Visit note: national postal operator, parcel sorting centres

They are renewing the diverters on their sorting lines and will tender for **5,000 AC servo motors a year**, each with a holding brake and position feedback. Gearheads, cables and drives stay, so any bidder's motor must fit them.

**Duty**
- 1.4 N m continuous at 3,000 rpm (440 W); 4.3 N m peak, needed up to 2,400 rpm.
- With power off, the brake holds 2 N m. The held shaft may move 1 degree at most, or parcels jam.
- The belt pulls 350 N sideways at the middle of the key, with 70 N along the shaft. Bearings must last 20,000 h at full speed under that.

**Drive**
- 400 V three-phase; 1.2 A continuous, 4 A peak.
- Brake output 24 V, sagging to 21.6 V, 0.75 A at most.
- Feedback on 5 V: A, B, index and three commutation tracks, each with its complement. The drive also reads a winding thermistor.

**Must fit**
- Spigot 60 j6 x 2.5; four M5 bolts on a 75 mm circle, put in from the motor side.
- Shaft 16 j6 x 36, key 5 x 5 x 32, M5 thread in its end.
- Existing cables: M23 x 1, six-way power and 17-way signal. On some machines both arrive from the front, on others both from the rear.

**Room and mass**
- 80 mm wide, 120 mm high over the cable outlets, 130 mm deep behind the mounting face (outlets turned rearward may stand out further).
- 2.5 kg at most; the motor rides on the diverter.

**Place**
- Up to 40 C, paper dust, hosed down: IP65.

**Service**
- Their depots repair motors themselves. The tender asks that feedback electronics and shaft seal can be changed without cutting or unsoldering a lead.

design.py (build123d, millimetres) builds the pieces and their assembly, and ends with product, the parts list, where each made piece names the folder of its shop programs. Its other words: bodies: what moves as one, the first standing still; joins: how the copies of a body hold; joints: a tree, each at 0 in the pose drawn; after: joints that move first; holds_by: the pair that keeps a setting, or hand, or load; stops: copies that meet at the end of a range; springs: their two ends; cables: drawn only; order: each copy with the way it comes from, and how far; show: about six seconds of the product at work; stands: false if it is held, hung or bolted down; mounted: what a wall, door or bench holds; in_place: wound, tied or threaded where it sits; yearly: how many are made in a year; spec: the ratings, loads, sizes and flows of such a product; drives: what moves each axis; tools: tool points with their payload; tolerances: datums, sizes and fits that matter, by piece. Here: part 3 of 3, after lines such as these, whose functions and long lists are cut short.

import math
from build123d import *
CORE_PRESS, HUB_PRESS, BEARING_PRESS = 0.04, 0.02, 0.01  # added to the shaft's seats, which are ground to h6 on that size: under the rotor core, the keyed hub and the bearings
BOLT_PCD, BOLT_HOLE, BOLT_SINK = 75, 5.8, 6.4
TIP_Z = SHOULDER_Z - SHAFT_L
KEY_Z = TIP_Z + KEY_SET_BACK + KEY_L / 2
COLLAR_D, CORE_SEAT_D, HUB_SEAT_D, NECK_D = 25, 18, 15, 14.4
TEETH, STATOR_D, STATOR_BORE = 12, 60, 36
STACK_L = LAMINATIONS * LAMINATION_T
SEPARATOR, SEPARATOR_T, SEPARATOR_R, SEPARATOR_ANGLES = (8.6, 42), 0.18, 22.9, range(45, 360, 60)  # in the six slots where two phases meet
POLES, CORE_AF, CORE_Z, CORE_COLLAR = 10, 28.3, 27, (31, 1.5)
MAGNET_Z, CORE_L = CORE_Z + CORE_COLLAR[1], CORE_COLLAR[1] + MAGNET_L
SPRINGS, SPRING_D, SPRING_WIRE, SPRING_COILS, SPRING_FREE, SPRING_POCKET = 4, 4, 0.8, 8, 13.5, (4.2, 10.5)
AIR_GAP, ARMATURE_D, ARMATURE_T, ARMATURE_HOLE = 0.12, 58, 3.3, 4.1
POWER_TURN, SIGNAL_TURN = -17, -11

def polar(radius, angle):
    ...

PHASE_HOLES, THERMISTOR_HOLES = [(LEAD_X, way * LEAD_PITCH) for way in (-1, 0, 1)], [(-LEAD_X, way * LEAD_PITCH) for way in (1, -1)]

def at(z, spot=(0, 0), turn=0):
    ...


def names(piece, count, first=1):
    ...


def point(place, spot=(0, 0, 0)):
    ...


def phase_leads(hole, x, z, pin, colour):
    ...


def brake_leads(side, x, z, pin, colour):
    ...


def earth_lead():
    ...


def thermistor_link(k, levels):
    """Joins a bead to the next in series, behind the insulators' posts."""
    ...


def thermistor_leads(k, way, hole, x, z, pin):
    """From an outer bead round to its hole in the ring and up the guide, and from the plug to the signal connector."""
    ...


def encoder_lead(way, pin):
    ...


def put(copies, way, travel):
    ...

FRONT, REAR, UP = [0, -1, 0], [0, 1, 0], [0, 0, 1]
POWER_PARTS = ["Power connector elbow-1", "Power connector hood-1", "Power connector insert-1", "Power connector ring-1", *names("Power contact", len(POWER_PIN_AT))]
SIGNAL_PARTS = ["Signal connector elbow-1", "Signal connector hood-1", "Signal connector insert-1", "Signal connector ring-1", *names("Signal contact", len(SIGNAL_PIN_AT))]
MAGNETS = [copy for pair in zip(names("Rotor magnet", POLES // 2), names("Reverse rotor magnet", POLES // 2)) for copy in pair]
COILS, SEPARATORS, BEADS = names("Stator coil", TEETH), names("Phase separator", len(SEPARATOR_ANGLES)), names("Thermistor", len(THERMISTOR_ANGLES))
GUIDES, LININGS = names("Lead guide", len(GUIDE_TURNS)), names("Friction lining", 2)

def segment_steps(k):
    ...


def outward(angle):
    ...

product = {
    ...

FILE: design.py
    # 640 turns a phase on a stack of 32 give 1.53 N m/A cold. With hot magnets and saturation: 1.4 N m at 1 A, and 4.3 N m at 3.3 A.
    # It is rated at 3000 rpm, with 60 W lost in the hot copper; the peak torque is there up to about 2700 rpm, where the drive's voltage runs out.
    "drives": [{"joint": "shaft", "by": ["Stator coil-1", "Rotor magnet-1"], "rated": 1.4, "peak": 4.3, "speed": 18000, "brake": True}],
    "tools": [{"on": "Shaft-1", "at": point(at(KEY_Z)), "payload_kg": 0}],
    # Rails, all from the servo drive in its cabinet:
    #   400 V three-phase, 1 A, 3.3 A peak: power pins 1, 2, 4 (U, V, W), three leads of 0.5 mm2, phase plug, lead guide, connection ring, twelve coils in star.
    #   Earth: power pin 3, a lead of 1 mm2, ring terminal on the rear housing.
    #   24 V, 0.63 A from the drive's brake output: power pins 5 and 6, two leads, brake plug, brake coil.
    #   5 V, 0.25 A: signal pins 16 and 17, two leads, plug, encoder board. Twelve more leads carry the pairs of A, B, index, U, V and W back to pins 4 to 15.
    #   Thermistor: three beads in series, lead guide, thermistor plug, two leads to signal pins 1 and 2, and on to the drive's thermistor input.
    #   Fuses, current limit and the brake coil's varistor are in the cabinet.
    #   The stop circuit is the drive's: it takes away the phase currents and the 24 V, and the springs apply the brake.
    "cables": [
        # The ring's holes are U, W and V in turn: orange goes to pin 1, yellow to pin 4 and red to pin 2. U, V, W turns the shaft clockwise, seen from its end.
        *phase_leads(PHASE_HOLES[0], -1.5, 4, 0, "orange"), *phase_leads(PHASE_HOLES[1], 1.5, 3.5, 3, "yellow"), *phase_leads(PHASE_HOLES[2], 2, 0.5, 1, "red"),
        earth_lead(), *brake_leads(-1, 0, -0.5, 4, "red"), *brake_leads(1, -2.5, -0.5, 5, "black"),
        thermistor_link(0, (1, 1)), thermistor_link(1, (-1, 1)),
        *thermistor_leads(0, 1, THERMISTOR_HOLES[0], -1.5, 5.2, 0), *thermistor_leads(2, -1, THERMISTOR_HOLES[1], 0, 6, 1),
        *[encoder_lead(way, pin) for way, pin in enumerate((16, 17, 10, 13, 14, 15, 11, 12, 4, 5, 6, 7, 8, 9), 1)],
    ],
    "order": [
        *[segment_steps(k) for k in range(TEETH)],
        {"group": "stator", "steps": [
            {"put": ["@segment 1"]}, *[put(f"@segment {k + 1}", REAR, STACK_L + 20) for k in range(1, TEETH)],
            put(SEPARATORS, REAR, SEPARATOR[1] + 5), put(BEADS, REAR, 8), put("Connection ring-1", REAR, 8), put(GUIDES, REAR, 8),
            put(["Phase socket-1", "Thermistor socket-1"], REAR, 10), put("Stator key-1", outward(0), 6)]},
        # The brake is screwed together with its coil powered, so that the armature holds the springs down, and with the disc on a square mandrel. It is then tested as a unit.
        {"group": "brake", "steps": [
            {"put": ["Brake yoke-1"]}, put("Brake coil-1", FRONT, 12), put("Brake socket-1", REAR, 8), put("Brake dowel-1", REAR, 8),
            put(names("Brake spacer", 3), FRONT, 10), put(names("Brake spring", SPRINGS), FRONT, 14), put("Brake armature-1", FRONT, 10),
            {"group": "disc", "steps": [{"put": ["Friction disc-1"]}, put(LININGS[0], FRONT, 8), put(LININGS[1], REAR, 8)]}, put("@disc", FRONT, 10),
            put("Brake end plate-1", FRONT, 10), put(names("Brake screw", 3), FRONT, 20)]},
        # The brake goes on its hub in the open, and the rear housing then follows over bearing, yoke and dowel.
        {"group": "rotor", "steps": [
            {"put": ["Shaft-1"]}, put("Rotor core-1", REAR, 80), *[put(copy, outward(360 / POLES * k), 8) for k, copy in enumerate(MAGNETS)],
            {"put": ["Rotor band-1"], "in_place": "wound"}, put("Hub key-1", UP, 10), put("Brake hub-1", REAR, 45), put("@brake", REAR, 40),
            put(["Rear bearing outer ring-1", "Rear bearing inner ring-1"], REAR, 15), put("Rear circlip-1", REAR, 10),
            put("Rear housing-1", REAR, 30), put(names("Brake fixing screw", 3), REAR, 20), put("Rear O-ring-1", FRONT, 130)]},
        {"group": "front end", "steps": [{"put": ["Front flange-1"]}, put(["Front bearing outer ring-1", "Front bearing inner ring-1"], FRONT, 30), put("Bore circlip-1", FRONT, 15),
                                         put("Front O-ring-1", REAR, 20)]},
        # The tube is heated to 180 C to take the stator. The rotor goes in between two centres, which keep it off the stator until both bearings carry it.
        {"put": ["Housing tube-1"]}, put("@stator", REAR, 70), {"put": ["Stator potting-1"], "in_place": "poured"},
        put("@rotor", REAR, 145), put("@front end", FRONT, 65), put("Front circlip-1", FRONT, 50), put(names("Tie screw", 4), FRONT, 95), put("Wave spring-1", REAR, 20),
        put("Magnet holder-1", REAR, 20), put("Sensor magnet-1", REAR, 15), put("Earth terminal-1", REAR, 20), put("Earth washer-1", REAR, 20), put("Earth screw-1", REAR, 25),
        put("Encoder carrier-1", REAR, 20), put(names("Carrier screw", 3), REAR, 20),
        # Each connector comes as one unit, and its elbow is swivelled off each screw in turn; here the elbows follow the screws
        put(names("Base O-ring", 2), UP, 8), put(["Power connector base-1", "Signal connector base-1"], UP, 15), put(names("Connector screw", 8), UP, 15),
        put(POWER_PARTS, UP, 20), put(SIGNAL_PARTS, UP, 45),
        *[put(f"Coupling O-ring-{k + 1}", [*polar(1, turn - 90), 0], 20) for k, turn in enumerate((POWER_TURN, SIGNAL_TURN))],
        put("Brake plug-1", REAR, 15),
        {"group": "encoder", "steps": [{"put": ["Encoder board-1"]}, put("Encoder socket-1", REAR, 8)]}, put("@encoder", REAR, 15), put(names("Board screw", 3), REAR, 15),
        put(["Phase plug-1", "Thermistor plug-1"], REAR, 15), put("Encoder plug-1", UP, 5),
        put("Cover gasket-1", REAR, 25), put("Rear cover-1", REAR, 25), put([*names("Upper cover screw", 2), *names("Lower cover screw", 2)], REAR, 30),
        put("Shaft seal-1", FRONT, 50), put("Shaft key-1", UP, 10), put("Rating label-1", UP, 5), put("Side label-1", [1, 0, 0], 5),
    ],
    "show": [
        {"move": {"power swivel": -120, "signal swivel": 130}, "seconds": 1}, {"move": {"power swivel": 0, "signal swivel": 0}, "seconds": 0.8},
        {"move": {"brake": AIR_GAP}, "seconds": 0.2}, {"move": {"shaft": 810}, "seconds": 1.8}, {"move": {"shaft": 630}, "seconds": 0.5},
        {"move": {"shaft": 540}, "seconds": 0.5}, {"move": {"shaft": 0}, "seconds": 1.5}, {"move": {"brake": 0}, "seconds": 0.2},
    ],
    # The rotor core drives the shaft by its press fit alone, H7/s6.
    "tolerances": {"Rotor core": {"features": [{"at": [0, 0, CORE_L / 2], "d": CORE_SEAT_D, "size": "H7"}]},
                   "Shaft": {"features": [{"at": [0, 0, CORE_Z + CORE_L / 2], "d": CORE_SEAT_D + CORE_PRESS, "size": "h6"}]}},
    "stands": False,
    "mounted": ["Front flange-1"],
    "spec": {
        "grams": 2000,
        "volts": 400, "watts": 440, "ip": 65,
        "mates": [["Front flange-1", f"PCD {BOLT_PCD}"], ["Shaft-1", "M5"]],
        "loads": [{"on": "Shaft-1", "newtons": 350, "way": [0, 0, -1], "at": point(at(KEY_Z))}, {"on": "Shaft-1", "newtons": 70, "way": REAR, "at": point(at(TIP_Z))},
                  {"joint": "shaft", "newton_metres": 4.3}],
    },
}
